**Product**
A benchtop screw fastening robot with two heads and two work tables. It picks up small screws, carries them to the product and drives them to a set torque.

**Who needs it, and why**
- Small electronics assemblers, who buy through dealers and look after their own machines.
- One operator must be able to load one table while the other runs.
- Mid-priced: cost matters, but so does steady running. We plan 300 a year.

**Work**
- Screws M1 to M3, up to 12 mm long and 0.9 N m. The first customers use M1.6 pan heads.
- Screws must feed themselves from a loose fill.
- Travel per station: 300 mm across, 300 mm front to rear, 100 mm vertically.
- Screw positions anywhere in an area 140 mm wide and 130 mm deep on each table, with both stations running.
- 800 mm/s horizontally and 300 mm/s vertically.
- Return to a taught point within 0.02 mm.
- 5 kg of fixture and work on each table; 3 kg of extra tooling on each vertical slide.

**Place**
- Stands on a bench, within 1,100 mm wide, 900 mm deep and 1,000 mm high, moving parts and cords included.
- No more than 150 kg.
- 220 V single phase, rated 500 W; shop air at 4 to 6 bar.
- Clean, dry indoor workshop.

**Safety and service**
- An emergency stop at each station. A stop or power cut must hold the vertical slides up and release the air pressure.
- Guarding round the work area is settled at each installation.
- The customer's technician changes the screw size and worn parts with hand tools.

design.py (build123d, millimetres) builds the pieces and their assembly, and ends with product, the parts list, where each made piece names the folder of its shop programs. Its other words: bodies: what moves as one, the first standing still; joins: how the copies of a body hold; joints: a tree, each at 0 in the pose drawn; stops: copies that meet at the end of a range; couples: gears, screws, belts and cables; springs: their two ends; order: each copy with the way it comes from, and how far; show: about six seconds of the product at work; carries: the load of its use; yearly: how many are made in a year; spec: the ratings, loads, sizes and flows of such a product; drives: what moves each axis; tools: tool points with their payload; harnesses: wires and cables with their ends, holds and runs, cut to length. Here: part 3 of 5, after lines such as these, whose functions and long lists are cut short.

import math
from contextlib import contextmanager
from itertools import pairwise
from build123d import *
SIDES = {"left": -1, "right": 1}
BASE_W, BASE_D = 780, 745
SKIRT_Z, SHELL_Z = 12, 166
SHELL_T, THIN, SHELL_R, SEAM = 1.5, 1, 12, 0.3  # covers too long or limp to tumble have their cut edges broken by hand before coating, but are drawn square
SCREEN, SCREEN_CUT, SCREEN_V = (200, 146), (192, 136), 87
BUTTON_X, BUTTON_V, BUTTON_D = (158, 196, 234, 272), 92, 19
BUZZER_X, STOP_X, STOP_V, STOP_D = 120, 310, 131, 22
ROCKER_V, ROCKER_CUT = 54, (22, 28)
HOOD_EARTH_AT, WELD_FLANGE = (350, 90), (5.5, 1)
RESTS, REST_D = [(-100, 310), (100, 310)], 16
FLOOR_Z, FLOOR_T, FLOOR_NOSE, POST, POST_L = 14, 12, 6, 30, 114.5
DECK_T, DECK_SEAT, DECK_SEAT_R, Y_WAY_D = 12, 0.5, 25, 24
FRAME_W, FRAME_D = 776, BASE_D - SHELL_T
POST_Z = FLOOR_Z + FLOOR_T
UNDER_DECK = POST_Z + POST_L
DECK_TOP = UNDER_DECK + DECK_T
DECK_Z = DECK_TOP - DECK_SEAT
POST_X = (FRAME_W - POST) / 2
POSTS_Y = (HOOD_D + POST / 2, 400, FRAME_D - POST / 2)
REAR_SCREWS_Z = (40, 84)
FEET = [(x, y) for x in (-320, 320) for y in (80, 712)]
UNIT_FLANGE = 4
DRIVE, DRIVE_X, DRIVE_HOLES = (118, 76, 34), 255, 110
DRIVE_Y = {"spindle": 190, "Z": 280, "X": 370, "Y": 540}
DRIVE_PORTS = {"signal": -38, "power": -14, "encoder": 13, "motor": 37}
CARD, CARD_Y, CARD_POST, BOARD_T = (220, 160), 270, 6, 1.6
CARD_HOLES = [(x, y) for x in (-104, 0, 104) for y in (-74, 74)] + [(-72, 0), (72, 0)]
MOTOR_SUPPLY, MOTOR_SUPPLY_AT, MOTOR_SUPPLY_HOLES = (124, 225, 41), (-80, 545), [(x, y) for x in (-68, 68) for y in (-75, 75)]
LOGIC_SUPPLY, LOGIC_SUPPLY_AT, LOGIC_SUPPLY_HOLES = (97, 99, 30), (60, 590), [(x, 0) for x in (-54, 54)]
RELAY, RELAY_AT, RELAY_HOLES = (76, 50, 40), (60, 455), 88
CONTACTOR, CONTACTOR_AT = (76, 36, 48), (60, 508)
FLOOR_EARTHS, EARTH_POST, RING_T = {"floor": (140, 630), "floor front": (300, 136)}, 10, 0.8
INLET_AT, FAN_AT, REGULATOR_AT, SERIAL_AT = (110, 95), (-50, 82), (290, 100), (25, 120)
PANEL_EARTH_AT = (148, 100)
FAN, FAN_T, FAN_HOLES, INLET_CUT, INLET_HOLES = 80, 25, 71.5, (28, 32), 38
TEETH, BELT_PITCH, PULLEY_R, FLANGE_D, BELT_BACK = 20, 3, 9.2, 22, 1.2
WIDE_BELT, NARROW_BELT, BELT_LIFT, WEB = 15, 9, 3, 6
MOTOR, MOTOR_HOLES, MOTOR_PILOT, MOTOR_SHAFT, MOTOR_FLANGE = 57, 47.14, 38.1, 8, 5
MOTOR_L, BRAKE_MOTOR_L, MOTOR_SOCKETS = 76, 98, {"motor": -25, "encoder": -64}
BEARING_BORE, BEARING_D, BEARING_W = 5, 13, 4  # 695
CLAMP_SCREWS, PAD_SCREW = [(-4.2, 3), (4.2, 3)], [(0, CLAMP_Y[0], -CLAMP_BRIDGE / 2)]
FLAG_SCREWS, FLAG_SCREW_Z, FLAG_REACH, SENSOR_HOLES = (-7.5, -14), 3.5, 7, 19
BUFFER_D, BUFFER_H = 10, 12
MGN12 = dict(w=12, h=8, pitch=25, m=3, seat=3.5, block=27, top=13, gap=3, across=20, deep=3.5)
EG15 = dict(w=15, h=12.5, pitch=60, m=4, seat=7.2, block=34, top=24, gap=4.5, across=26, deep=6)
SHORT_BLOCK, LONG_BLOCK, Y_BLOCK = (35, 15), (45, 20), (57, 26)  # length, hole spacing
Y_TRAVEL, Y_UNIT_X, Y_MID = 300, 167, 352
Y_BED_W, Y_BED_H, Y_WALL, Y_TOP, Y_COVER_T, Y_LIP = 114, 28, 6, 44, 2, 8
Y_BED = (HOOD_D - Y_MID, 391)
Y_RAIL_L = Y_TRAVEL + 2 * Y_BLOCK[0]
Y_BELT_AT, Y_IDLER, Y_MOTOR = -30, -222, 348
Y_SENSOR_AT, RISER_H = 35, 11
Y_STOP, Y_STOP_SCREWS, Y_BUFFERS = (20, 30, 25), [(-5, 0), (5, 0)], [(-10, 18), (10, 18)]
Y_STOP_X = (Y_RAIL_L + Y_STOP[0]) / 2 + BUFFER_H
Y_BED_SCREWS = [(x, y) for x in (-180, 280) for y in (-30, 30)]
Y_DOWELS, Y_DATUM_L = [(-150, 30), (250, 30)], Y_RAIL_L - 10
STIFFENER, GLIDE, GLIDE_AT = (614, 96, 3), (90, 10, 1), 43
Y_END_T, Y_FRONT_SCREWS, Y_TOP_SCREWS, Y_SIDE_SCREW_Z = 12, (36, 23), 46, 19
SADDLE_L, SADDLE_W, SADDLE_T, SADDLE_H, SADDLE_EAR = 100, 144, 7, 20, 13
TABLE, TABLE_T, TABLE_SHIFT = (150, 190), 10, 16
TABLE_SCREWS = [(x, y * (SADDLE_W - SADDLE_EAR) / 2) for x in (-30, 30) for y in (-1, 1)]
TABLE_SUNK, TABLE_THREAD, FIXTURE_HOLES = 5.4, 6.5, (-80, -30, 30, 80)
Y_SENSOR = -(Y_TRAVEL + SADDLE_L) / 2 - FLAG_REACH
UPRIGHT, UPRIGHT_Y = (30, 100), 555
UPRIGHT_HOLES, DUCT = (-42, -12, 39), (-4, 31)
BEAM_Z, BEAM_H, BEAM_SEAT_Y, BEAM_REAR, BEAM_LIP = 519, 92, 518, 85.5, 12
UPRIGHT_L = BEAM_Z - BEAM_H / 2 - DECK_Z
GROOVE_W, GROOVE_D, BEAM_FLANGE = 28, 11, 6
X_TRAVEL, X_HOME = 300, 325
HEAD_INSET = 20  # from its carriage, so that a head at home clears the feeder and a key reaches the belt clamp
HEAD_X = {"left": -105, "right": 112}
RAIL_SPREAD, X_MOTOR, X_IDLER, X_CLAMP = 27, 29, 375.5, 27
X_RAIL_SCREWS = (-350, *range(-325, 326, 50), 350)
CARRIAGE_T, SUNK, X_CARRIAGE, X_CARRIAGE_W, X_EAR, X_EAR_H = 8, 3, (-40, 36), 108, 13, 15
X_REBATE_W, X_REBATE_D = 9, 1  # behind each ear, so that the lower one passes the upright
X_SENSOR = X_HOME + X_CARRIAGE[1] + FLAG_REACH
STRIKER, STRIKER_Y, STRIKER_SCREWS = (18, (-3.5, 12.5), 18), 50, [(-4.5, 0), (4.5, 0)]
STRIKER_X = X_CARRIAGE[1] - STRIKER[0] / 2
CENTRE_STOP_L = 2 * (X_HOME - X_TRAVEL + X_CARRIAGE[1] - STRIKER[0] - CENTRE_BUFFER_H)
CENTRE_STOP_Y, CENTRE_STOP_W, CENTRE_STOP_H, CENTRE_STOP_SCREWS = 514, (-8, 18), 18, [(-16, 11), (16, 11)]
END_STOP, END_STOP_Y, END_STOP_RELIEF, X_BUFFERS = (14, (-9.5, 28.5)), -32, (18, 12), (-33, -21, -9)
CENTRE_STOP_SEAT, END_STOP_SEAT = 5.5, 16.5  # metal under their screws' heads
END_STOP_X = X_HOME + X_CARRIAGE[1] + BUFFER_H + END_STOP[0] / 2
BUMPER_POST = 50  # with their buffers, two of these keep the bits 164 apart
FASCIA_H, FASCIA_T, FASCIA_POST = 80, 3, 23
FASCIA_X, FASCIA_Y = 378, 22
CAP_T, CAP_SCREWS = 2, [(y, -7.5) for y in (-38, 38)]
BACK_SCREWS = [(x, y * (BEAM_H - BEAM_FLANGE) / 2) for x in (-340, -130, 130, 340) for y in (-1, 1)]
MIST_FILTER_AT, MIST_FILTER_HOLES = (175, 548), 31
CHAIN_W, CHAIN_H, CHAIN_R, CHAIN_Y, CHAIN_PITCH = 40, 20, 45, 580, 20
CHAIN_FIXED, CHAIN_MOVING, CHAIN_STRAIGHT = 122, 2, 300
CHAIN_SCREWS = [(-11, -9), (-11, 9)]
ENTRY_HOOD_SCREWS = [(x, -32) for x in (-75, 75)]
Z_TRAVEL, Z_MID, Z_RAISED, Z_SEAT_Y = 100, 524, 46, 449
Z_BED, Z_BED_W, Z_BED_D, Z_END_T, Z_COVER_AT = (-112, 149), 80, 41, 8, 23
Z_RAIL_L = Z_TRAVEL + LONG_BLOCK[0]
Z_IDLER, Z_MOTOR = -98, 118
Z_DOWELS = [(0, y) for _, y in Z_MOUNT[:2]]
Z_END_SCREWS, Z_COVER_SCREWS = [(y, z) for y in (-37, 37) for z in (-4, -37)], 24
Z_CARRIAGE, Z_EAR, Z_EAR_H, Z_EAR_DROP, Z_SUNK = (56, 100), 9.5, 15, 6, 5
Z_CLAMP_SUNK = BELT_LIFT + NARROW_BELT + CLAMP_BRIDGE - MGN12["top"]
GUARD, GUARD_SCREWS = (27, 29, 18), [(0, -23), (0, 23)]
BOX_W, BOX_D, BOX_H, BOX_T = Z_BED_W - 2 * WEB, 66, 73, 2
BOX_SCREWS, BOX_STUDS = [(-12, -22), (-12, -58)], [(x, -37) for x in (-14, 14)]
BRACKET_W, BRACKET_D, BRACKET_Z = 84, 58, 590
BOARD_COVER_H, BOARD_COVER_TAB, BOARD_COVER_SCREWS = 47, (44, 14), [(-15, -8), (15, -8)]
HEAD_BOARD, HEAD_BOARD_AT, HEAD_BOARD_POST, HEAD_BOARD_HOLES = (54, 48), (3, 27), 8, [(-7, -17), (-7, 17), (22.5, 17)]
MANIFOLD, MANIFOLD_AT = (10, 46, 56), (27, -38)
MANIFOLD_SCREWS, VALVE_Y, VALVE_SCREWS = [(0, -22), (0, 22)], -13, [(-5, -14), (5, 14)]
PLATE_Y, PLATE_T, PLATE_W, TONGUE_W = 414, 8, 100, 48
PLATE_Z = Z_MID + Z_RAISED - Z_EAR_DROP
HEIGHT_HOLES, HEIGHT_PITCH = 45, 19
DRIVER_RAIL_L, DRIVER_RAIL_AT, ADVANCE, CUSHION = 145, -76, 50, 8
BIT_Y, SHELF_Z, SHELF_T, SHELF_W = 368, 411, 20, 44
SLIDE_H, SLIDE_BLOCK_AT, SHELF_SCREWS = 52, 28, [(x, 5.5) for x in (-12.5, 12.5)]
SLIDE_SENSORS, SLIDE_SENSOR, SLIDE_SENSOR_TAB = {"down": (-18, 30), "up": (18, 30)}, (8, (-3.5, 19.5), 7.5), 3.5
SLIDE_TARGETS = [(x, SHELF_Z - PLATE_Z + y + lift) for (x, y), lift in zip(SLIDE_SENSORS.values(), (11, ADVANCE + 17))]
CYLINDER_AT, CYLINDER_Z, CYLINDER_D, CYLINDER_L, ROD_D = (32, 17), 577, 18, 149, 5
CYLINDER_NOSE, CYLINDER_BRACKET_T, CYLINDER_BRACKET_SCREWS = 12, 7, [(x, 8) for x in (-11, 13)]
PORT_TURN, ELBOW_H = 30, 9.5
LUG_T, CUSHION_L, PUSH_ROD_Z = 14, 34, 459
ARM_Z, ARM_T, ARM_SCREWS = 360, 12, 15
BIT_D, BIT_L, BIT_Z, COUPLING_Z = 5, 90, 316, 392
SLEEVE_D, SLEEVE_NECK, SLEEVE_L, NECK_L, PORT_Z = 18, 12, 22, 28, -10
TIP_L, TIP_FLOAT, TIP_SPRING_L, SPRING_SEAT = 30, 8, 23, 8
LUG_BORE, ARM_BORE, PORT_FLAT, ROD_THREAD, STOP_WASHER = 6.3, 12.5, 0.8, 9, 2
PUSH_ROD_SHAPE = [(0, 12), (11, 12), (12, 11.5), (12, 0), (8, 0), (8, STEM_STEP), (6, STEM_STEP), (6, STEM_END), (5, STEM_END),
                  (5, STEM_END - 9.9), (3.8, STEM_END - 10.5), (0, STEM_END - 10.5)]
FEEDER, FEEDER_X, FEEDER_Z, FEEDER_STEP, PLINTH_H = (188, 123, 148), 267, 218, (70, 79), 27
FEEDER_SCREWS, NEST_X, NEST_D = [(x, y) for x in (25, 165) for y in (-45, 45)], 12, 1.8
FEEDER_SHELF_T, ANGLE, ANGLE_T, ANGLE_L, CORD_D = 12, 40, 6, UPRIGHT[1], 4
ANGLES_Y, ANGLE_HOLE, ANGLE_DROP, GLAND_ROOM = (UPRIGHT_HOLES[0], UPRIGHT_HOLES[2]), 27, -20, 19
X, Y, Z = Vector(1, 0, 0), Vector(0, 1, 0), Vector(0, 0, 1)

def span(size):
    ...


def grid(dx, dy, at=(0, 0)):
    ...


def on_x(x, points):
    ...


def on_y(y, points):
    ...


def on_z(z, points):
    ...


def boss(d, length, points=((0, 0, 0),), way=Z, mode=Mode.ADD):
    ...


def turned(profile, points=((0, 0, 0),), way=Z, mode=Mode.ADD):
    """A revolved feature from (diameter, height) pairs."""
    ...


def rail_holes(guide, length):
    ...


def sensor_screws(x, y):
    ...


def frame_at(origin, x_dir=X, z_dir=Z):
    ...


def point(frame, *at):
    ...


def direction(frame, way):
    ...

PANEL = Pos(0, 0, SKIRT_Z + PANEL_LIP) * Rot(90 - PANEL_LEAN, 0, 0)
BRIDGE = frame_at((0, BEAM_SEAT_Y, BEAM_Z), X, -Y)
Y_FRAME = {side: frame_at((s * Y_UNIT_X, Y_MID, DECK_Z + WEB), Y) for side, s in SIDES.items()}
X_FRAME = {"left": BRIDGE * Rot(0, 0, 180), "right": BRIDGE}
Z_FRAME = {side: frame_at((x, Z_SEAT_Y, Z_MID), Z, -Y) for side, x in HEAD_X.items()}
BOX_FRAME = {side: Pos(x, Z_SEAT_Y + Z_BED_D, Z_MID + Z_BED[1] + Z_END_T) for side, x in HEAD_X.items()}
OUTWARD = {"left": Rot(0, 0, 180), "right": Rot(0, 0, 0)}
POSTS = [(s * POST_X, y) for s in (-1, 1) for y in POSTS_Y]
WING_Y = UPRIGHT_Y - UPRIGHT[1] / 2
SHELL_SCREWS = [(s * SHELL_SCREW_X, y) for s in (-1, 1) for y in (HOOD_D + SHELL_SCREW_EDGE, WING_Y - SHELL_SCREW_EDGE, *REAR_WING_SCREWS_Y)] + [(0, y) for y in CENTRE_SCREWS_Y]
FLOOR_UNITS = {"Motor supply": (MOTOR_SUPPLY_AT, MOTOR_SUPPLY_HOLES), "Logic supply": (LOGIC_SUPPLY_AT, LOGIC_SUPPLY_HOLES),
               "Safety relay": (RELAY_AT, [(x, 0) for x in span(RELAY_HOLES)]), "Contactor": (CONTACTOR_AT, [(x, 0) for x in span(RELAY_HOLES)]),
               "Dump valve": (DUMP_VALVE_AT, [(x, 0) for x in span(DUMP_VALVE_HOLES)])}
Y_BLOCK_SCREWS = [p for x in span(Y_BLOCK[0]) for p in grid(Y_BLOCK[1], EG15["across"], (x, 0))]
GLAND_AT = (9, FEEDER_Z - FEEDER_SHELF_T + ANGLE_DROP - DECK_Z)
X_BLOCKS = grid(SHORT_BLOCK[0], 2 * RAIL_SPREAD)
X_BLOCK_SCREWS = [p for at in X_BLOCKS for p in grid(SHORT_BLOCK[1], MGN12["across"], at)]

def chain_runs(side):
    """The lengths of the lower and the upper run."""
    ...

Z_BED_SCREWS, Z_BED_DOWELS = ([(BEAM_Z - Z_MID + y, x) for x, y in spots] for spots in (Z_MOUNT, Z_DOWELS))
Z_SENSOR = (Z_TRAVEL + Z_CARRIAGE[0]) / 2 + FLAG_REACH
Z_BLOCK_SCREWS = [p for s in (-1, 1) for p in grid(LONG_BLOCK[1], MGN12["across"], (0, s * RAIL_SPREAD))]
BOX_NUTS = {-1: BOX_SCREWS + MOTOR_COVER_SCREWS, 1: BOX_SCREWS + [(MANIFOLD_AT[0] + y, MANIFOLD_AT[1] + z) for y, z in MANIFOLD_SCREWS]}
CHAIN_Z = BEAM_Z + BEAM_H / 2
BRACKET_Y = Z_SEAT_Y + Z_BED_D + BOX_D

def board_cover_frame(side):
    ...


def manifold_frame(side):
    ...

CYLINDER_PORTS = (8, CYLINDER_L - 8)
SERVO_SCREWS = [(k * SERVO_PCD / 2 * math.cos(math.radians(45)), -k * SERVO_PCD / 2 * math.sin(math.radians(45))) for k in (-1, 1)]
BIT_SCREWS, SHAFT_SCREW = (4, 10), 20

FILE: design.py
def make_feeder_plug():
    with BuildPart() as plug:
        boss(14, 16, way=X)
        turned([(0, 0), (10, 0), (10, 14), (6, 20), (0, 20)], [(9, 0, 0)], -Y)
    return plug.part


# ---------------------------------------------------------------- Where each copy sits, in the order of assembly

PLACES, BODIES, ORDER = {}, {"frame": []}, [[]]
JOINS, JOINTS, STOPS, COUPLES, DRIVES, SPRINGS, TOOLS = [], [], [], [], [], [], []
COPY, GROUPS = {}, {}
WORLD = Location()
SCREW_STANDARDS = {"Cap": "ISO4762", "Button": "ISO7380", "Countersunk": "ISO10642", "Set": "ISO4026"}


def place(piece, where, body="frame"):
    PLACES.setdefault(piece, []).append(where)
    name = f"{piece}-{len(PLACES[piece])}"
    BODIES.setdefault(body, []).append(name)
    return name


def where(copy):
    piece, number = copy.rsplit("-", 1)
    return PLACES[piece][int(number) - 1]


def put(names, frame, way=Z, travel=40):
    ORDER[-1].append({"put": names, "from": direction(frame, way), "travel": travel})
    return names


def mount(piece, where, body="frame", way=Z, travel=40):
    return put([place(piece, where, body)], where, way, travel)[0]


def screws(kind, m, length, frame, points, way=Z, body="frame"):
    """Screws whose heads bear at the points and face the given way."""
    # idler nuts and every screw on a moving body, but for the bit's, take medium threadlocker, which the joins leave out
    return put([place(f"{kind} screw M{m}x{length}", frame * Location(Plane(p, z_dir=way)), body) for p in points], frame, way, length + 8)


def clinch(piece, sheet, frame, points, way=Z, body="frame"):
    """Nuts, studs and standoffs that stand out of the sheet the given way."""
    names = [place(piece, frame * Location(Plane(p, z_dir=way)), body) for p in points]
    JOINS.extend([name, sheet, "press"] for name in names)  # self-clinching: the sheet flows into an undercut
    return put(names, frame, way if piece == "Clinch nut" else -way, 15)


@contextmanager
def on_bench(name):
    ORDER.append([])
    yield
    GROUPS[name] = ORDER.pop()


def bring(name, **way_in):
    ORDER[-1] += [{"group": name, "steps": GROUPS[name]}, {"put": ["@" + name], **way_in}]


@contextmanager
def group(name, frame=WORLD, way=Z, travel=120):
    with on_bench(name):
        yield
    bring(name, **{"from": direction(frame, way), "travel": travel})


def hinge(name, on, frame):
    JOINTS.append({"name": name, "type": "hinge", "on": on, "moves": name, "at": point(frame, 0, 0, 0), "axis": direction(frame, Z)})


def slide(name, on, at, axis, limits, **more):
    JOINTS.append({"name": name, "type": "slide", "on": on, "moves": name, "at": at, "axis": list(axis), "range": list(limits), **more})


def fit_rail(piece, guide, frame, spots, body="frame"):
    mount(piece, frame, body)
    screws("Cap", guide["m"], 8 if guide is MGN12 else 12, frame, [(x, 0, guide["seat"]) for x in spots], body=body)


def fit_sensor(axis, frame, body, wall, length=8):
    """Its lead leaves through the wall under it."""
    JOINS.append([mount("Grommet", frame * Pos(0, 0, -wall), body, -Z, 10), COPY[axis, "bed"], "press"])  # its ribbed shank is drawn at the size of the hole
    COPY[axis, "home"] = mount("Home sensor", frame, body)
    screws("Cap", 3, length, frame, on_z(3, sensor_screws(0, 0)), body=body)


def fit_belt_drive(axis, on, floor, motor_x, idler_x, speed):
    """Motor, pulley, idler and belt on a web whose face is z = 0 of floor."""
    lifts = axis.startswith("Z")
    size, belt, motor = ("Narrow", NARROW_BELT, "Brake stepper") if lifts else ("Wide", WIDE_BELT, "Stepper")
    rotor_body, idler_body = f"{axis} rotor", f"{axis} idler"
    face, foot = floor * Pos(motor_x, 0, -WEB) * Rot(0, 0, 180 * (idler_x < motor_x)), floor * Pos(idler_x, 0, 0)
    with group(f"{axis} motor", floor, -Z, 130):
        stator, rotor = put([place(motor, face, on), place(f"{motor} rotor", face, rotor_body)], face)
        pulley = mount(f"{size} pulley", face * Pos(0, 0, WEB + BELT_LIFT), rotor_body)
        screws("Set", 3, 4, face, [(7.5, 0, WEB + BELT_LIFT - 4.2)], X, rotor_body)
    screws("Cap", 4, 10, face, on_z(-MOTOR_FLANGE, grid(MOTOR_HOLES, MOTOR_HOLES)), -Z, on)
    low, top = BELT_LIFT - 1.5, BELT_LIFT + belt + 1.5
    with group(f"{axis} tensioner", floor, Z, 60):
        pin = mount(f"{size} idler pin", foot, on)
        with group(f"{axis} idler wheel", floor, Z, 30):
            idler = mount(f"{size} idler", foot * Pos(0, 0, low), idler_body)
            for z, way in ((low, -Z), (top - BEARING_W, Z)):
                _, outer = put([place("Bearing inner ring", foot * Pos(0, 0, z), on), place("Bearing outer ring", foot * Pos(0, 0, z), idler_body)], foot, way, 10)
                JOINS.append([outer, idler, "press"])
                if z == low:
                    mount(f"{size} bearing spacer", foot * Pos(0, 0, low + BEARING_W), on)
        JOINS.append([mount("E clip", foot * Pos(0, 0, top + 0.05), on, -X, 15), pin, "snap"])
    band = place(f"{axis[0]} belt", floor * Pos((motor_x + idler_x) / 2, 0, BELT_LIFT), on)
    ORDER[-1].append({"put": [band], "in_place": "wound"})  # a closed loop, slipped over both wheels before the idler is drawn back
    mount("Washer M5", foot * Pos(0, 0, -WEB - 1), on, -Z, 15)
    mount("Nut M5", foot * Pos(0, 0, -WEB - 5.7), on, -Z, 15)
    hinge(rotor_body, on, face)
    hinge(idler_body, on, foot)
    COUPLES.append({"follows": idler_body, "drive": rotor_body, "between": [idler, pulley], "belt": band})
    DRIVES.append({"joint": axis, "by": [stator, rotor], "rated": 80 if lifts else 85, "peak": 115 if lifts else 125, "speed": speed, "brake": lifts})
    COPY[axis, "motor"], COPY[axis, "pulley"], COPY[axis, "belt"] = stator, pulley, band


def fit_belt_clamp(axis, frame, sense):
    """The clamp is slipped over the belt and drawn tight before its carriage goes on; sense is 1 where the pulley turns forward as the axis advances."""
    size, belt = ("Narrow", NARROW_BELT) if axis.startswith("Z") else ("Wide", WIDE_BELT)
    with group(f"{axis} belt clamp", frame, travel=40):
        clamp = mount(f"{size} belt clamp", frame, axis)
        mount(f"{size} belt pad", frame, axis, Y)
        screws("Button", 3, 16, frame, PAD_SCREW, -Y, axis)
    COUPLES.append({"follows": f"{axis} rotor", "drive": axis, "ratio": sense * 360 / (TEETH * BELT_PITCH), "between": [COPY[axis, "pulley"], clamp], "belt": COPY[axis, "belt"]})


def fit_flag(axis, frame):
    mount("Flag", frame, axis, X)
    screws("Button", 3, 6, frame, [(1, y, FLAG_SCREW_Z) for y in FLAG_SCREWS], X, axis)


def fit_earth_nut(name, stud, z):
    """The nut that an earth lead's ring lies on."""
    mount("Nut M4", where(stud) * Pos(0, 0, z))
    COPY[name, "earth"] = stud, z + 3.2


def drive_frame(side, axis):
    return Pos(SIDES[side] * DRIVE_X, DRIVE_Y[axis], POST_Z) * OUTWARD[side]


def build_floor():
    GROUPS["floor"] = ORDER[0]
    mount("Floor plate", Pos(0, 0, FLOOR_Z))
    put([place("Foot", Pos(x, y, FLOOR_Z)) for x, y in FEET], WORLD, -Z, 20)
    put([place("Post", Pos(x, y, POST_Z) * Rot(0, 0, 90 * (y == POSTS_Y[-1]))) for x, y in POSTS], WORLD)
    screws("Countersunk", 6, 25, WORLD, on_z(FLOOR_Z, POSTS), -Z)


def build_electrics():
    for name, at in FLOOR_EARTHS.items():
        fit_earth_nut(name, *screws("Set", 4, 20, WORLD, [(*at, POST_Z + EARTH_POST)]), -EARTH_POST)
    for piece, (at, pattern) in FLOOR_UNITS.items():
        mount(piece, Pos(*at, POST_Z))
        screws("Button", 4, 12, Pos(*at, POST_Z), on_z(UNIT_FLANGE, pattern))
    for side in SIDES:
        for axis in DRIVE_Y:
            COPY[f"{axis} {side}", "drive"] = mount("Servo drive" if axis == "spindle" else "Stepper drive", drive_frame(side, axis))
            screws("Button", 4, 12, drive_frame(side, axis), [(x, 0, UNIT_FLANGE) for x in span(DRIVE_HOLES)])
    put([place("Card standoff", Pos(x, CARD_Y + y, POST_Z)) for x, y in CARD_HOLES], WORLD, travel=15)
    card = Pos(0, CARD_Y, POST_Z + CARD_POST)
    mount("Control card", card)
    screws("Button", 3, 6, card, on_z(BOARD_T, CARD_HOLES))


def build_deck():
    with group("deck", travel=40):
        deck = mount("Deck plate", Pos(0, 0, DECK_TOP))
        for side, s in SIDES.items():
            JOINS.extend([mount("Dowel", Y_FRAME[side] * Pos(x, y, -WEB - 7)), deck, "press"] for x, y in Y_DOWELS)
            foot = Pos(s * POST_X, UPRIGHT_Y, DECK_Z)
            with group(f"upright {side}", travel=20):
                upright = mount(f"Upright {side}", foot)
                JOINS.append([mount("Dowel", foot * Pos(0, UPRIGHT_HOLES[1], -4), way=-Z), upright, "press"])
                JOINS.append([mount("Dowel", foot * Pos(0, UPRIGHT_HOLES[0], UPRIGHT_L - 8)), upright, "press"])
                COPY[side, "gland"] = mount("Gland", foot * frame_at((s * UPRIGHT[0] / 2, *GLAND_AT), Y, s * X))
            screws("Cap", 8, 30, foot, [(0, y, DECK_SEAT - DECK_T) for y in UPRIGHT_HOLES[::2]], -Z)
    screws("Cap", 6, 25, WORLD, on_z(DECK_TOP, POSTS))

def build_y_unit(side):
    axis, bed = f"Y {side}", Y_FRAME[side]
    top = bed * Pos(0, 0, EG15["top"])
    slide(axis, "frame", point(top, 0, 0, 0), Y, span(Y_TRAVEL))
    with group(f"{axis} unit", travel=100):
        COPY[axis, "bed"] = mount("Y bed", bed)
        fit_rail("Y rail", EG15, bed, rail_holes(EG15, Y_RAIL_L))
        runners = {k: mount("Y block", bed * Pos(k * Y_BLOCK[0] / 2, 0, 0), axis, k * X, 440) for k in (-1, 1)}
        for k, runner in runners.items():
            stop = bed * frame_at((k * Y_STOP_X, 0, 0), k * X, Z)
            with group(f"{axis} {'rear' if k > 0 else 'front'} stop", travel=40):
                mount("Y stop", stop)
                buffers = [mount("Buffer", stop * frame_at(p, Y, -X)) for p in on_x(-Y_STOP[0] / 2, Y_BUFFERS)]
            screws("Cap", 4, 30, stop, on_z(Y_STOP[2], Y_STOP_SCREWS))
            STOPS.append({"joint": axis, "at": k * Y_TRAVEL / 2, "between": [runner, buffers[0]]})
        fit_belt_drive(axis, "frame", bed * Pos(0, Y_BELT_AT, 0), Y_MOTOR, Y_IDLER, 800)
        mount("Sensor riser", bed * Pos(Y_SENSOR, Y_SENSOR_AT, 0))
        fit_sensor(axis, bed * Pos(Y_SENSOR, Y_SENSOR_AT, RISER_H), "frame", RISER_H + WEB, 20)
        for x in (Y_BED[0] + Y_END_T / 2, Y_BED[1] - Y_END_T / 2):
            mount("Y end block", bed * Pos(x, 0, 0))
            for k in (-1, 1):
                screws("Countersunk", 3, 12, bed, [(x, k * Y_BED_W / 2, Y_SIDE_SCREW_Z - WEB)], k * Y)
        grip = top * Pos(0, Y_BELT_AT, 0) * Rot(0, 0, 180)
        fit_belt_clamp(axis, grip, 1)
        with group(f"{axis} saddle", travel=50):
            saddle = mount("Saddle", top, axis)
            JOINS.extend([mount("Glide strip", top * Pos(0, k * GLIDE_AT, SADDLE_T), axis), saddle, "glue"] for k in (-1, 1))  # their own adhesive
            fit_flag(axis, top * Pos(-SADDLE_L / 2, Y_SENSOR_AT, 0) * Rot(0, 0, 180))
        screws("Cap", 4, 8, top, on_z(SADDLE_T - 4, Y_BLOCK_SCREWS), body=axis)
        screws("Cap", 3, 10, grip, on_z(SADDLE_T - 2.5, CLAMP_SCREWS), body=axis)
        table = mount("Table", top * Pos(TABLE_SHIFT, 0, SADDLE_H), axis)
        screws("Cap", 4, 20, top, on_z(TABLE_SUNK, TABLE_SCREWS), -Z, axis)
    screws("Cap", 5, 16, bed, on_z(0, Y_BED_SCREWS))
    cover = bed * Pos(Y_BED[0], 0, Y_TOP - WEB)
    with on_bench(f"{axis} cover"):
        sheet = mount("Y cover", cover)
        JOINS.append([mount("Cover stiffener", cover * Pos((Y_BED[1] - Y_BED[0]) / 2, 0, -Y_COVER_T), way=-Z), sheet, "weld"])  # spot welds
    bring(f"{axis} cover", path=[[0, 0, 4], [0, -BASE_D, 0]])  # slid in under the table
    screws("Button", 4, 8, cover, [(-Y_COVER_T, k * Y_FRONT_SCREWS[0], Y_FRONT_SCREWS[1] - Y_TOP) for k in (-1, 1)], -X)
    screws("Button", 4, 8, bed, [(Y_BED[1] - Y_END_T / 2, k * Y_TOP_SCREWS, Y_TOP - WEB) for k in (-1, 1)])
    TOOLS.append({"on": table, "at": point(top, TABLE_SHIFT, 0, SADDLE_H + TABLE_T), "payload_kg": 5})


def build_bridge():
    with group("beam", travel=40):
        COPY["X left", "bed"] = COPY["X right", "bed"] = mount("Beam", BRIDGE)
    bolts = [place("Cap screw M8x20", Pos(s * POST_X, UPRIGHT_Y + y, BEAM_Z - BEAM_H / 2 + BEAM_FLANGE)) for s in (-1, 1) for y in UPRIGHT_HOLES[1:]]
    for name, s in zip(bolts, (-1, -1, 1, 1)):
        ORDER[-1].append({"put": [name], "path": [[0, 0, 25], [s * 40, 0, 0]]})
    for k in (-1, 1):
        fit_rail("X rail", MGN12, BRIDGE * Pos(0, k * RAIL_SPREAD, 0), X_RAIL_SCREWS)
    centre = Pos(0, CENTRE_STOP_Y, CHAIN_Z)
    mount("Centre stop", centre)
    screws("Cap", 5, 16, centre, on_z(CENTRE_STOP_SEAT, CENTRE_STOP_SCREWS))
    for side, s in SIDES.items():
        axis, half, reach = f"X {side}", X_FRAME[side], abs(HEAD_X[side]) + HEAD_INSET
        top = half * Pos(reach, 0, MGN12["top"])
        other = next(f"X {name}" for name in SIDES if name != side)  # it stands aside before this head can come to the middle; buffers meet if it doesn't
        slide(axis, "frame", point(top, 0, 0, 0), X, sorted((s * (X_HOME - X_TRAVEL - reach), s * (X_HOME - reach))), after={other: -s * 60})
        for x, y in X_BLOCKS:
            mount("Short block", half * Pos(reach + x, y, 0), axis, X, 330)
        fit_belt_drive(axis, "frame", half * Pos(0, 0, -GROOVE_D), X_MOTOR, X_IDLER, 800)
        end_stop = mount("End stop", half * Pos(END_STOP_X, END_STOP_Y, 0))
        screws("Cap", 5, 25, half, [(END_STOP_X, END_STOP_Y, END_STOP_SEAT)])
        fit_sensor(axis, half * Pos(X_SENSOR, RAIL_SPREAD, 0), "frame", GROOVE_D + WEB)
        fit_belt_clamp(axis, top * Pos(X_CLAMP, 0, 0), -s)
        with group(f"{axis} carriage", top, travel=50):
            carriage = mount("X carriage", top, axis)
            JOINS.extend([mount("Dowel", top * Pos(x - HEAD_INSET, y, X_EAR_H - 7), axis), carriage, "press"] for x, y in Z_DOWELS)
            ear = top * Pos(STRIKER_X, s * STRIKER_Y, 0) * OUTWARD[side]
            striker = mount("Striker", ear * Pos(0, 0, X_REBATE_D), axis, -Z)
            screws("Cap", 3, 20, ear, on_z(X_EAR_H - 3.5, STRIKER_SCREWS), body=axis)
            outer = [mount("Buffer", top * frame_at((X_CARRIAGE[1], y, CARRIAGE_T / 2), Y, X), axis) for y in X_BUFFERS]
            bumper = top * frame_at((X_CARRIAGE[0], 0, CARRIAGE_T / 2), Y, -X)
            mount("Bumper post", bumper, axis)
            mount("Buffer", bumper * Pos(0, 0, BUMPER_POST), axis)
            fit_flag(axis, top * Pos(X_CARRIAGE[1], RAIL_SPREAD, 0))
        screws("Cap", 3, 8, top, on_z(CARRIAGE_T - SUNK, X_BLOCK_SCREWS), body=axis)
        screws("Cap", 3, 10, top * Pos(X_CLAMP, 0, 0), on_z(CARRIAGE_T - SUNK, CLAMP_SCREWS), body=axis)
        inner = mount("Centre buffer", centre * frame_at((s * CENTRE_STOP_L / 2, 0, CENTRE_STOP_H / 2), Y, s * X))
        STOPS.append({"joint": axis, "at": s * (X_HOME - reach), "between": [outer[0], end_stop]})
        STOPS.append({"joint": axis, "at": s * (X_HOME - X_TRAVEL - reach), "between": [striker, inner]})
        COPY[side, "fixed end"] = fit_chain_end(chain_ends(side)[0], "frame")
    on_posts, on_stops = ([(s * FASCIA_X, s * y) for s in (-1, 1)] for y in (FASCIA_Y, -FASCIA_Y))
    put([place("Fascia post", BRIDGE * Pos(x, y, 0)) for x, y in on_posts], BRIDGE)
    mount("Fascia", BRIDGE * Pos(0, 0, FASCIA_POST))
    screws("Button", 4, 10, BRIDGE, on_z(FASCIA_POST + FASCIA_T, on_posts))
    screws("Button", 4, 35, BRIDGE, on_z(FASCIA_POST + FASCIA_T, on_stops))
    under = Pos(*MIST_FILTER_AT, BEAM_Z - BEAM_H / 2)
    mount("Mist filter", under, way=-Z)
    screws("Cap", 3, 10, under, [(x, 0, -5) for x in span(MIST_FILTER_HOLES)], -Z)


def build_z_unit(side):
    axis, on, bed, box = f"Z {side}", f"X {side}", Z_FRAME[side], BOX_FRAME[side]
    top = bed * Pos(Z_RAISED, 0, MGN12["top"])
    slide(axis, on, point(top, 0, 0, 0), Z, (-Z_TRAVEL / 2 - Z_RAISED, Z_TRAVEL / 2 - Z_RAISED))
    COPY[axis, "bed"] = mount("Z bed", bed, on)
    put([place("Cap screw M5x16", bed * Pos(x, y, WEB - Z_BED_D), on) for x, y in Z_BED_SCREWS], bed, Z, 60)
    for k in (1, -1):
        fit_rail("Short rail", MGN12, bed * Pos(0, k * RAIL_SPREAD, 0), rail_holes(MGN12, Z_RAIL_L), on)
        runner = mount("Long block", bed * Pos(Z_RAISED, k * RAIL_SPREAD, 0), axis, X, 140)
    for k in (-1, 1):
        STOPS.append({"joint": axis, "at": k * Z_TRAVEL / 2 - Z_RAISED, "between": [runner, mount("Buffer", bed * Pos(k * (Z_RAIL_L + BUFFER_D) / 2, -RAIL_SPREAD, 0), on)]})
    fit_belt_drive(axis, on, bed, Z_MOTOR, Z_IDLER, 300)
    for wheel in (Z_MOTOR, Z_IDLER):
        mount("Belt guard", bed * Pos(wheel, 0, 0), on)
        screws("Button", 3, 6, bed * Pos(wheel, 0, 0), on_z(THIN, GUARD_SCREWS), body=on)
    fit_sensor(axis, bed * Pos(Z_SENSOR, RAIL_SPREAD, 0), on, WEB)
    fit_belt_clamp(axis, top * Pos(0, 0, Z_CLAMP_SUNK), -1)
    with group(f"{axis} carriage", top, travel=50):
        mount("Z carriage", top, axis)
        fit_flag(axis, top * Pos(Z_CARRIAGE[0] / 2, RAIL_SPREAD, 0))
    screws("Button", 3, 6, top, on_z(CARRIAGE_T - Z_SUNK, Z_BLOCK_SCREWS), body=axis)
    screws("Countersunk", 3, 10, top, on_z(CARRIAGE_T, CLAMP_SCREWS), body=axis)
    with group(f"{side} motor box", way=Y, travel=110):
        shell = mount("Motor box", box, on)
        for k, spots in BOX_NUTS.items():
            clinch("Clinch nut", shell, box, on_x(k * (BOX_W / 2 - BOX_T), spots), -k * X, on)
        clinch("Box stud", shell, box, on_y(BOX_D - BOX_T, BOX_STUDS), Y, on)
        manifold = manifold_frame(side)
        mount("Manifold", manifold, on, X)
        screws("Cap", 3, 10, manifold, on_x(MANIFOLD[0] - 3.5, MANIFOLD_SCREWS), X, on)
        COPY[side, "air in"] = mount("Fitting", manifold * frame_at((MANIFOLD[0] / 2, MANIFOLD[1] / 2, 0), Z, Y), on)
        with group(f"{side} chain bracket", way=Y, travel=20):
            bracket = mount(f"Chain bracket {side}", Pos(HEAD_X[side], BRACKET_Y, BRACKET_Z), on)
            floor = Pos(HEAD_X[side], BRACKET_Y + HEAD_BOARD_AT[1], BRACKET_Z) * OUTWARD[side] * Pos(HEAD_BOARD_AT[0], 0, 0)
            clinch("Clinch nut", bracket, board_cover_frame(side), on_z(-BOX_T, BOARD_COVER_SCREWS), -Z, on)
            clinch("Clinch nut", bracket, chain_ends(side)[1], on_z(-BOX_T, CHAIN_SCREWS), -Z, on)
            clinch("Board standoff", bracket, floor, on_z(0, HEAD_BOARD_HOLES), Z, on)
            COPY[side, "board"] = place("Head board", floor * Pos(0, 0, HEAD_BOARD_POST), on)
            ORDER[-1].append({"put": [COPY[side, "board"]], "path": [[0, 0, 10], [0, 60, 0]]})
            screws("Button", 3, 6, floor, on_z(HEAD_BOARD_POST + BOARD_T, HEAD_BOARD_HOLES), body=on)
        put([place("Lock nut M4", box * frame_at(p, X, Y), on) for p in on_y(BOX_D + BOX_T, BOX_STUDS)], box, Y)
        for k in (-1, 1):
            mount("Speed controller", manifold * frame_at((MANIFOLD[0] / 2, -VALVE_Y, k * MANIFOLD[2] / 2), Y, k * Z), on)
        for piece, k in (("Cylinder valve", -1), ("Ejector", 1)):
            seat = manifold * Pos(MANIFOLD[0], k * VALVE_Y, 0)
            COPY[side, piece], _ = put([place(piece, seat, on), place(f"{piece} gasket", seat, on)], seat, X)
            screws("Cap", 3, 16, seat, on_x(11 - SUNK, VALVE_SCREWS), X, on)
    for k in (-1, 1):
        screws("Countersunk", 3, 10, box, on_x(k * Z_BED_W / 2, BOX_SCREWS), k * X, on)
    for end in (bed * Pos(Z_BED[1], 0, 0), bed * Pos(Z_BED[0], 0, 0) * Rot(0, 0, 180)):
        mount("Z end plate", end, on, X)
        screws("Cap", 3, 16, end, on_x(Z_END_T, Z_END_SCREWS), X, on)
    mount("Z cover", bed * Pos(0, 0, Z_COVER_AT), on)
    screws("Button", 3, 6, bed, [(x, k * Z_COVER_SCREWS, Z_COVER_AT + 1) for x in (Z_BED[0] - Z_END_T / 2, Z_BED[1] + Z_END_T / 2) for k in (-1, 1)], body=on)


def build_head(side):
    lift, advance, cushion, spindle, tip = (f"{name} {side}" for name in ("Z", "advance", "cushion", "spindle", "suction tip"))
    face = frame_at((HEAD_X[side], PLATE_Y, PLATE_Z), X, -Y)
    bit = Pos(HEAD_X[side], BIT_Y, 0)
    ram, sleeve, shelf = bit * Pos(*CYLINDER_AT), bit * Pos(0, 0, ARM_Z) * OUTWARD[side], bit * Pos(0, 0, SHELF_Z)
    flange, back = shelf * Pos(0, 0, SHELF_T), face * Pos(0, SHELF_Z - PLATE_Z, MGN12["top"])
    mouth = ARM_Z + SPRING_SEAT - TIP_SPRING_L - TIP_L
    with group(f"{side} head", way=-Y, travel=60):
        mount("Head plate", face, lift)
        fit_rail("Short rail", MGN12, face * Pos(0, DRIVER_RAIL_AT, 0) * Rot(0, 0, 90), rail_holes(MGN12, DRIVER_RAIL_L), lift)
        mount("Long block", back * Pos(0, SLIDE_BLOCK_AT, -MGN12["top"]) * Rot(0, 0, 90), cushion, -X, 110)
        screws("Cap", 4, 8, face, on_z(0, SLIDE_TARGETS), body=lift)
        with group(f"{side} driver slide", back, travel=40):
            mount("Driver slide", back, cushion)
            for name, (x, y) in SLIDE_SENSORS.items():
                COPY[side, name] = mount("Slide sensor", back * Pos(x, y, 0) * Rot(0, 180, 0), cushion)
            screws("Cap", 3, 10, back, on_z(-SLIDE_SENSOR_TAB, SLIDE_SENSORS.values()), -Z, cushion)
        screws("Cap", 3, 8, back, on_z(CARRIAGE_T - SUNK, grid(MGN12["across"], LONG_BLOCK[1], (0, SLIDE_BLOCK_AT))), body=cushion)
        seat = ram * Pos(0, 0, CYLINDER_Z)
        mount("Cylinder bracket", seat, lift, -Y)
        screws("Cap", 4, 16, face, [(x, CYLINDER_Z + z - PLATE_Z, 8) for x, z in CYLINDER_BRACKET_SCREWS], body=lift)
        barrel, rod = put([place("Cylinder", seat * Rot(0, 0, PORT_TURN), lift), place("Cylinder rod", seat, advance)], WORLD, Z, 140)
        mount("Nut M10", seat * Pos(0, 0, -CYLINDER_NOSE) * Rot(0, 0, 90), lift, -Z, 115)
        mount("Nut M5", ram * Pos(0, 0, PUSH_ROD_Z + PUSH_ROD_SHAPE[0][1]), advance, -Z)  # locks the push rod
        pusher = mount("Push rod", ram * Pos(0, 0, PUSH_ROD_Z), advance, -Z)
        spring = mount("Cushion spring", ram * Pos(0, 0, SHELF_Z + LUG_T), advance, -Z, 70)
        lug = mount("Driver shelf", shelf, cushion, -Z, 80)
        screws("Cap", 4, 50, shelf, on_y(4.5 - SHELF_W / 2, SHELF_SCREWS), -Y, cushion)
        washer = mount("Stop washer", ram * Pos(0, 0, SHELF_Z - STOP_WASHER), advance, -Z, 15)
        mount("Lock nut M5", ram * Pos(0, 0, SHELF_Z - STOP_WASHER) * Rot(180, 0, 0), advance, travel=15)
        with group(f"{side} driver", travel=50):
            servo, rotor = put([place("Servo", flange * OUTWARD[side], cushion), place("Servo rotor", flange, spindle)], WORLD)
            mount("Coupling", bit * Pos(0, 0, COUPLING_Z), spindle, -Z)
            screws("Set", 3, 4, bit, [(0, -MOTOR_SHAFT / 2 - 3.5, COUPLING_Z + SHAFT_SCREW)], -Y, spindle)
        screws("Cap", 4, 12, flange, on_z(5, SERVO_SCREWS), body=cushion)
        blade = mount("Bit", bit * Pos(0, 0, BIT_Z), spindle, -Z, 60)
        screws("Set", 3, 4, bit, [(0, -BIT_D / 2 - 3.5, COUPLING_Z + z) for z in BIT_SCREWS], -Y, spindle)
        with group(f"{side} nozzle", way=-Z, travel=80):
            mount("Nozzle arm", bit * Pos(0, 0, ARM_Z), lift)
            chamber = mount("Vacuum sleeve", sleeve, lift, -Z)
            mount("O ring", sleeve * Pos(0, 0, NECK_L - 1.05), lift)
            mount("Sleeve cap", sleeve * Pos(0, 0, ARM_T), lift)
            tip_spring = mount("Tip spring", bit * Pos(0, 0, mouth + TIP_L), lift, -Z)
            sucker = mount("Suction tip", bit * Pos(0, 0, mouth), tip, -Z)
            nose = mount("Nozzle nose", sleeve * Pos(0, 0, -SLEEVE_L), lift, -Z)
            COPY[side, "nozzle"] = mount("Elbow", sleeve * frame_at((SLEEVE_D / 2 - PORT_FLAT, 0, PORT_Z), Z, X), lift)
        screws("Countersunk", 4, 16, face, [(k * ARM_SCREWS, ARM_Z + ARM_T / 2 - PLATE_Z, -PLATE_T) for k in (-1, 1)], -Z, lift)
    screws("Cap", 4, 16, face, on_z(0, grid(2 * HEIGHT_HOLES, 2 * HEIGHT_PITCH)), body=lift)
    COPY[side, "ports"] = [mount(piece, seat * Rot(0, 0, PORT_TURN) * frame_at((CYLINDER_D / 2, 0, z), Z, X), lift) for piece, z in zip(("Elbow", "Fitting"), CYLINDER_PORTS)]
    slide(advance, lift, point(seat, 0, 0, 0), Z, (0, ADVANCE))
    slide(cushion, advance, point(ram, 0, 0, SHELF_Z), Z, (0, CUSHION), holds_by="load")
    slide(tip, lift, point(bit, 0, 0, mouth), Z, (0, TIP_FLOAT), holds_by="load")
    hinge(spindle, cushion, flange)
    STOPS.extend({"joint": joint, "at": at, "between": pair}
                 for joint, at, pair in ((cushion, 0, [lug, washer]), (cushion, CUSHION, [lug, pusher]), (tip, 0, [sucker, nose]), (tip, TIP_FLOAT, [sucker, chamber])))
    SPRINGS.append({"copy": spring, "from": [advance, point(ram, 0, 0, PUSH_ROD_Z)], "to": [cushion, point(ram, 0, 0, SHELF_Z + LUG_T)]})
    SPRINGS.append({"copy": tip_spring, "from": [lift, point(sleeve, 0, 0, SPRING_SEAT)], "to": [tip, point(bit, 0, 0, mouth + TIP_L)]})
    DRIVES.append({"joint": advance, "by": [barrel, rod], "rated": 90, "peak": 108, "speed": 300})
    DRIVES.append({"joint": spindle, "by": [servo, rotor], "rated": 0.32, "peak": 0.95, "speed": 18000})
    TOOLS.append({"on": blade, "at": point(bit, 0, 0, BIT_Z), "payload_kg": 3})  # the rating is that of the Z slide, on top of the head's own mass
    COPY[spindle, "motor"] = servo


def chain_ends(side):
    """The fixed and the moving end link."""
    return (Pos(SIDES[side] * CHAIN_FIXED, CHAIN_Y, CHAIN_Z) * OUTWARD[side],
            Pos(HEAD_X[side], CHAIN_Y, CHAIN_Z + 2 * CHAIN_R) * OUTWARD[side] * Pos(CHAIN_MOVING, 0, 0))


def fit_chain_end(end, body):
    link = mount("Chain end", end, body)
    screws("Countersunk", 3, 6, end, on_z(2, CHAIN_SCREWS), body=body)
    return link


def build_chain(side):
    COPY[side, "moving end"] = fit_chain_end(chain_ends(side)[1], f"X {side}")
    fixed, moving = chain_ends(side)
    put([place(f"Lower chain run {side}", fixed), place(f"Upper chain run {side}", moving, f"X {side}"),
         place("Chain bend", fixed * Pos(chain_runs(side)[0], 0, 0), f"X {side}")], WORLD, Y, 60)


def feeder_frame(side):
    return Pos(SIDES[side] * FEEDER_X, BIT_Y, FEEDER_Z) * OUTWARD[side]


def build_feeder(side):
    s, base = SIDES[side], feeder_frame(side)
    corners = [Pos(s * FRAME_W / 2, UPRIGHT_Y + y, FEEDER_Z - FEEDER_SHELF_T) * OUTWARD[side] for y in ANGLES_Y]
    mount(f"Shelf angle {side}", Pos(s * FRAME_W / 2, UPRIGHT_Y, FEEDER_Z - FEEDER_SHELF_T) * OUTWARD[side] * Rot(180, 0, 0), way=X)
    for corner in corners:
        screws("Cap", 5, 16, corner, [(ANGLE_T, 0, ANGLE_DROP)], X)
    with group(f"{side} feeder", travel=30):
        mount("Feeder shelf", Pos(s * FEEDER_X, BIT_Y, FEEDER_Z - FEEDER_SHELF_T / 2) * Rot(0, 90 - 90 * s, 0))
        parts = put([place("Feeder", base), place("Feeder plinth", base), place("Feeder lid", base * Pos(0, 0, FEEDER[2])), place("Feeder knob", base * Pos(174, -42, FEEDER[2])),
                     place("Feeder display", base * Pos(FEEDER_STEP[0], 0, 0)), place("Feeder track", base * Pos(0, 0, FEEDER_STEP[1])),
                     place("Feeder plug", base * Pos(FEEDER[0], -12, PLINTH_H + 8))], WORLD)
        COPY[side, "feeder plug"] = parts[-1]
        screws("Cap", 4, 50, base, on_z(-FEEDER_SHELF_T, FEEDER_SCREWS), -Z)
    for corner in corners:
        mount("Washer M5", corner * Pos(ANGLE_HOLE, 0, FEEDER_SHELF_T))
        screws("Button", 5, 20, corner, [(ANGLE_HOLE, 0, FEEDER_SHELF_T + 1)])


def build_hood():
    with on_bench("hood"):
        panel = mount("Hood", WORLD)
        stud = mount("Weld stud", PANEL * Pos(*HOOD_EARTH_AT, -SHELL_T) * Rot(0, 180, 0))
        JOINS.append([stud, panel, "weld"])  # capacitor discharge, which leaves the face unmarked
        fit_earth_nut("hood", stud, WELD_FLANGE[1])
        mount("Nut M4", where(stud) * Pos(0, 0, COPY["hood", "earth"][1] + RING_T))
        screen = PANEL * Pos(0, SCREEN_V, 0)
        put([place("Touch screen", screen), place("Screen glass", screen)], PANEL)
        for side, s in SIDES.items():
            clamp = screen * OUTWARD[side] * Pos(89, 0, -8)
            mount("Screen clamp", clamp, way=-Z)
            screws("Button", 4, 8, clamp, [(0, y, -3) for y in (-40, 40)], -Z)
            for piece, nut, spots in (("Push button", "Ring nut M19", [(x, BUTTON_V) for x in BUTTON_X]), ("Buzzer", "Ring nut M22", [(BUZZER_X, BUTTON_V)])):
                COPY[side, piece] = put([place(piece, PANEL * Pos(s * x, v, 0)) for x, v in spots], PANEL, travel=50)
                put([place(nut, PANEL * Pos(s * x, v, -SHELL_T - 4)) for x, v in spots], PANEL, -Z)
            stop = PANEL * Pos(s * STOP_X, STOP_V, 0)
            COPY[side, "stop"], _ = put([place("Stop switch", stop), place("Stop mushroom", stop)], PANEL, travel=50)
            mount("Ring nut M22", stop * Pos(0, 0, -SHELL_T - 4), way=-Z)
        rocker = PANEL * Pos(STOP_X, ROCKER_V, 0)
        JOINS.append([put([place("Rocker switch", rocker), place("Rocker", rocker)], PANEL)[0], panel, "snap"])


def close_base():
    """The hood slides on from the front like a drawer; its leads are plugged just before it is pushed home."""
    put([place("Shell post", Pos(x, y, DECK_TOP)) for x, y in SHELL_SCREWS], WORLD, travel=15)
    JOINS.extend([mount("Rest", Pos(x, y, DECK_TOP), travel=15), "Deck plate-1", "glue"] for x, y in RESTS)  # their own adhesive
    bring("hood", path=[[0, -BASE_D, 0]])
    for side in SIDES:
        mount(f"Rear wing {side}", Pos(0, WING_Y, SHELL_Z), way=Y, travel=260)
    screws("Button", 4, 8, WORLD, on_z(SHELL_Z, SHELL_SCREWS))


def rear_frame(at):
    return frame_at((at[0], BASE_D, at[1]), -X, Y)


def build_rear_panel():
    with group("rear panel", way=Y, travel=60):
        sheet = mount("Rear panel", Pos(0, FRAME_D, 0))
        fit_earth_nut("panel", *clinch("Earth stud", sheet, rear_frame(PANEL_EARTH_AT) * Rot(0, 180, 0), [(0, 0, 0)]), SHELL_T)
        for piece, at, spacing, flange in (("Mains inlet", INLET_AT, INLET_HOLES, 3), ("Serial socket", SERIAL_AT, 25, 1)):
            mount(piece, rear_frame(at), travel=50)
            screws("Button", 3, flange + 5, rear_frame(at), [(x, 0, flange) for x in span(spacing)])
            put([place("Nut M3", rear_frame(at) * frame_at((x, 0, -SHELL_T), Y, -Z)) for x in span(spacing)], WORLD, -Y)
        mount("Fan", frame_at((FAN_AT[0], FRAME_D, FAN_AT[1]), X, -Y))
        screws("Button", 4, 30, rear_frame(FAN_AT), on_z(0, grid(FAN_HOLES, FAN_HOLES)))
        put([place("Nut M4", rear_frame(FAN_AT) * frame_at(p, X, -Z)) for p in on_z(-SHELL_T - FAN_T, grid(FAN_HOLES, FAN_HOLES))], WORLD, -Y)
        mount("Regulator", Pos(REGULATOR_AT[0], BASE_D, REGULATOR_AT[1]), way=Y)
        screws("Button", 4, 8, rear_frame(REGULATOR_AT), [(k * 14, 0, -SHELL_T) for k in (-1, 1)], -Z)
    screws("Button", 4, 10, WORLD, [(s * POST_X, BASE_D, POST_Z + z) for s in (-1, 1) for z in REAR_SCREWS_Z], Y)


def close_covers():
    for side in SIDES:
        mount("Board cover", board_cover_frame(side), f"X {side}", Y)
        screws("Button", 3, 6, board_cover_frame(side), on_z(THIN, BOARD_COVER_SCREWS), body=f"X {side}")
    for half in X_FRAME.values():
        mount("Beam cap", half * Pos(FRAME_W / 2, 0, 0), way=X)
        screws("Button", 4, 8, half, on_x(FRAME_W / 2 + CAP_T, CAP_SCREWS), X)
    mount("Beam back", BRIDGE * Pos(0, 0, -BEAM_REAR), way=-Z)
    screws("Button", 3, 8, BRIDGE, on_z(-BEAM_REAR - SHELL_T, BACK_SCREWS), -Z)
    hood = Pos(0, CHAIN_Y, CHAIN_Z)
    mount("Entry hood", hood, way=Y, travel=80)
    screws("Button", 3, 6, hood, on_z(1, ENTRY_HOOD_SCREWS))


# ---------------------------------------------------------------- Sockets of the two boards, with their nets from pin 1

PHASES, WINDINGS = ["A+", "A-", "B+", "B-"], ["U", "V", "W", "FRAME"]
QUADRATURE, SERIAL_ENCODER = ["EVCC", "EGND", "EA+", "EA-", "EB+", "EB-", "SCREEN"], ["EVCC", "EGND", "SD+", "SD-", "SCREEN"]
KEYS = ["RECIPE", "RESET", "PAUSE", "START"]
HEAD_IO = ["Z_HOME", "VACUUM", "BIT_DOWN", "BIT_UP", "VALVE", "EJECTOR", "BRAKE"]


def nets(prefix, names):
    return [f"{prefix[0].upper()}_{name}" for name in names]


def station_sockets(side):
    first = 10 if side == "left" else 20
    sockets = {axis: ["+5V_SAFE", *nets(side, nets(axis, ["STEP", "DIR"]) + ["ALARM"]), "GND", "SCREEN"] for axis in DRIVE_Y}
    sockets["spindle"] = ["+5V_SAFE", *nets(side, ["RUN", "TORQUE", "ALARM"]), "BUS_A", "BUS_B", "GND", "SCREEN"]
    sockets |= {name: ["+24V", "GND", *nets(side, [net])] for name, net in (("X home", "X_HOME"), ("Y home", "Y_HOME"), ("feeder", "READY"))}
    sockets |= {"head": ["+24V", "GND", *nets(side, HEAD_IO)], "panel": ["+24V", *nets(side, ["BUZZER"]), "GND", *nets(side, KEYS)]}
    return {f"{name} {side}": (f"J{first + k}", pins) for k, (name, pins) in enumerate(sockets.items())}


CARD_SOCKETS = {"supply": ("J1", ["+24V_IN", "GND", "+24V_RELAY", "RELAY_RESET"]), "screen": ("J2", ["+24V", "GND", "HMI_TX", "HMI_RX", "SCREEN"]),
                "rear": ("J3", ["+24V", "GND", "PC_TX", "PC_RX", "GND"]), **station_sockets("left"), **station_sockets("right")}
HEAD_SOCKETS = {"chain power": ("J1", nets("Z", PHASES) + nets("spindle", WINDINGS)),
                "chain signals": ("J7", [*nets("Z", QUADRATURE), *nets("spindle", SERIAL_ENCODER), "+24V", "GND", *HEAD_IO]),
                "spindle signals": ("J8", [*nets("spindle", SERIAL_ENCODER), "+24V", "GND", "BIT_DOWN", "+24V", "GND", "BIT_UP"]),
                "spindle power": ("J2", nets("spindle", WINDINGS)), "motor": ("J3", nets("Z", PHASES)),
                "encoder": ("J4", [*nets("Z", QUADRATURE), "BRAKE", "GND"]), "home": ("J5", ["+24V", "GND", "Z_HOME"]),
                "valves": ("J6", ["+24V", "VALVE", "+24V", "EJECTOR", "VACUUM", "GND"])}


# ---------------------------------------------------------------- Wiring and hoses
# 230 V: inlet with T6.3 A fuse - rocker - logic supply - both poles of the contactor - motor supply; earth to studs on the rear panel, the floor plate and the hood, and to both supplies.
# The zinc-plated deck is earthed through the bare posts, and the rear wings through their standoffs, where they are masked from the paint.
# 48 V 12.5 A: motor supply - a 5 A daisy chain on each side - Y, X and Z stepper drives (3 A a phase) and spindle drive (3 A, 9 A peak), whose chopper holds the rail under 52 V.
# 24 V 3.2 A: logic supply - safety relay and control card (1.5 A fuse) - screen, fan, feeders, sensors, keys, buzzers, valves; the card makes 5 V and 3.3 V.
# 24 V safe, from the relay's three contacts: the contactor's coil; the dump valve; the card (1 A fuse) for both Z brakes (0.3 A each) and the 5 V of the drives' step and run inputs.
# Each stepper drive takes step and direction from the card and feeds its encoder; the Y motors have their own cables, the rest go up in the gantry looms.
# The card sets and reads each spindle's torque, speed and angle over RS-485; run, torque reached and alarm have a core each. Every screen has a pin of its own at both ends.
# Each head board shares its loom out to the Z motor, encoder, brake and home sensor, the spindle servo, the two slide sensors, the cylinder valve and the ejector.
# Air: regulator - dump valve - mist filter - manifolds; each cylinder exhausts through two speed controllers.
# Either stop button opens both channels of the safety relay: step and run signals die, the motor supply goes off, both Z brakes close and both cylinders are vented.

HARNESSES = []
COLOURS = ["brown", "blue", "black", "white", "grey", "pink", "yellow", "violet", "red"]
MOTOR_CABLE, ENCODER_CABLE, SENSOR_CABLE = "4x0.34 robot cable", "6x0.14 screened robot cable", "3x0.14 cable"
SPINDLE_CABLE, SERIAL_CABLE = "4x0.5 robot cable", "4x0.14 screened robot cable"
TIE_MOUNT_H, BEAM_FLOOR = 5, BEAM_Z - BEAM_H / 2 + BEAM_FLANGE
DUCT_ENDS = (160, 450)
CYLINDER_HOSES = [(86, 495, 668), (62, 420, 680)], [(88, 465, 690)]
SPINDLE_LOOP = {"left": [(86, 520, 602), (124, 460, 596), (110, 402, 572), (66, 374, 552), (34, 366, 530)],
                "right": [(82, 520, 600), (92, 465, 582), (75, 410, 565), (45, 378, 545)]}

CUT_LENGTHS = {  # free lengths, in the order of each harness's runs
    "Mains": [135, 115, 115, 115, 115, 250, 130, 85],
    "Switched mains": [160],
    "Contactor coil": [60],
    "Dump valve": [75, 145, 80],
    "Air supply": [105],
    "Earth": [115, 195, 150, 250],
    "Hood earth": [230],
    "Logic supply": [195, 150],
    "Screen": [200],
    "Rear panel": [95, 120, 125, 85, 150],
    "spindle left signals": [125, 100],
    "Z left signals": [115, 120],
    "X left signals": [140, 95],
    "Y left signals": [200, 135],
    "Drive supply left": [155, 105, 210, 125, 125],
    "Table left": [135, 110, 120, 120],
    "Y left home": [215],
    "Stop left": [175, 115, 120, 205],
    "Panel left": [190, 40, 40, 40, 75, 34, 35, 35, 35],
    "Feeder left": [245, 141, 205, 225],
    "X left home": [120],
    "Gantry left": [111, 195, 463, 126, 130, 155, 120, 120, 225, 150, 165, 91, 91, 135, 150, 135, 150, 140, 150, 175, 290, 132, 95, 153, 172, 160],
    "Z left motor": [42],
    "Z left encoder": [46],
    "Z left home": [175],
    "Valves left": [35, 50, 85],
    "Spindle left": [48, 62, 311, 28, 57, 90],
    "Raise hose left": [245],
    "Lower hose left": [190],
    "Nozzle hose left": [358],
    "spindle right signals": [125, 100],
    "Z right signals": [115, 120],
    "X right signals": [140, 95],
    "Y right signals": [200, 135],
    "Drive supply right": [210, 245, 210, 125, 125],
    "Table right": [115, 85, 105, 100],
    "Y right home": [165],
    "Stop right": [175, 115, 120, 115],
    "Panel right": [190, 40, 40, 40, 75, 34, 35, 35, 35],
    "Feeder right": [318, 141, 205, 225],
    "X right home": [120],
    "Gantry right": [111, 195, 463, 126, 130, 155, 120, 120, 225, 150, 165, 91, 91, 135, 150, 135, 150, 140, 150, 175, 290, 132, 140, 150, 115, 160],
    "Z right motor": [50],
    "Z right encoder": [45],
    "Z right home": [180],
    "Valves right": [35, 50, 85],
    "Spindle right": [57, 51, 321, 28, 90, 57],
    "Raise hose right": [245],
    "Lower hose right": [190],
    "Nozzle hose right": [302],
}


def end(copy, by, at=(0, 0, 0), out=Z, row=Y, **more):
    """A plug or terminal, given in the coordinates of the piece that it sits on."""
    frame = where(copy)
    return {"on": copy, "by": by, "at": point(frame, *at), "out": direction(frame, out), "row": direction(frame, row), **more}


def card_end(name, **more):
    return {"board": "Control card-1", "ref": CARD_SOCKETS[name][0], "keyed": "marker sleeve", **more}


def head_end(side, name, **more):
    return {"board": COPY[side, "board"], "ref": HEAD_SOCKETS[name][0], **more}


def drive_end(axis, port, pins, **more):
    plug = f"pluggable {5.08 if port in ('power', 'motor') else 3.81} {pins}"
    return end(COPY[axis, "drive"], plug, (DRIVE_PORTS[port], 0, DRIVE[2] + 2), keyed="marker sleeve", **more)


def motor_end(axis, port):
    return end(COPY[axis, "motor"], "JST XH 4" if port == "motor" else "JST PH 7", (MOTOR / 2 + 2, 0, MOTOR_SOCKETS[port]), X)


def supply_end(copy, x):
    length = (MOTOR_SUPPLY if copy.startswith("Motor") else LOGIC_SUPPLY)[1]
    return end(copy, "ferrule", (x, 8 - length / 2, 18), row=X, pitch=9.5)


def relay_end(x, rear=False, copy="Safety relay-1", pitch=5):
    _, width, height = CONTACTOR if copy == "Contactor-1" else RELAY
    return end(copy, "ferrule", (x, (width / 2 - 6) * (1 if rear else -1), height - 10), row=X, pitch=pitch)


def fitting_end(copy):
    return end(copy, "fitting", (14, 0, ELBOW_H), X) if copy.startswith("Elbow") else end(copy, "fitting", (0, 0, 14))


def tie(at, along, d, up=Z):
    """Sticks a mount on the floor plate, under the deck or in the beam, and ties a bundle of diameter d to it."""
    base, steps = place("Tie mount", frame_at(at, along.cross(up), up)), GROUPS[{POST_Z: "floor", UNDER_DECK: "deck", BEAM_FLOOR: "beam"}[at[2]]]
    steps.insert(1, {"put": [base], "from": list(Y if at[2] == BEAM_FLOOR else up), "travel": 80})
    JOINS.append([base, steps[0]["put"][0], "glue"])  # its own adhesive pad
    return {"tie": base, "at": list(Vector(at) + up * (TIE_MOUNT_H + d / 2)), "along": list(along)}


def cable(kind, start, stop, names, amps=0.1, shift=0, **more):
    """Its cores, and last the drain wire of its screen, go from pin 1 onward to pin 1 + shift onward."""
    colours = ["black"] * len(names) if "robot" in kind else COLOURS  # the cores of robot cables are numbered
    cores = [[net, str(k + 1), str(k + 1 + shift), *(("drain", 0) if net.endswith("SCREEN") else (colours[k], amps))] for k, net in enumerate(names)]
    return {"kind": kind, "from": start, "to": stop, "cores": cores, **more}


def wires(size, start, stop, names, amps=0.1, shift=0):
    return [[net, f"{start}.{k + 1}", f"{stop}.{k + 1 + shift}", f"{size} {'green-yellow' if net == 'PE' else COLOURS[k]}", amps] for k, net in enumerate(names)]


def hose(start, stop, colour="white", d=4):
    return {"kind": f"{colour} PU hose {d} mm", "d": d, "from": start, "to": stop}


def harness(name, ends, runs, holds=None, **contents):
    """Laid at the present step of the order; each run names its ends and holds, with the points that it is led through."""
    lengths, listed = iter(CUT_LENGTHS.get(name, ())), []
    for run in runs:
        run = run if isinstance(run, dict) else {"via": run}
        via = []
        for stop in run["via"][:-1]:
            via += [stop, next(lengths, 0)] if isinstance(stop, str) else [list(stop)]
        listed.append({**run, "via": via + run["via"][-1:]})
    HARNESSES.append({"name": name, "after": ORDER[0][-1]["put"][0], "ends": ends, "holds": holds or {}, "runs": listed, **contents})


def link(name, a, b, points, cover=None, **contents):
    harness(name, {"a": a, "b": b}, [{"via": ["a", *points, "b"], **({"cover": cover} if cover else {})}], **contents)
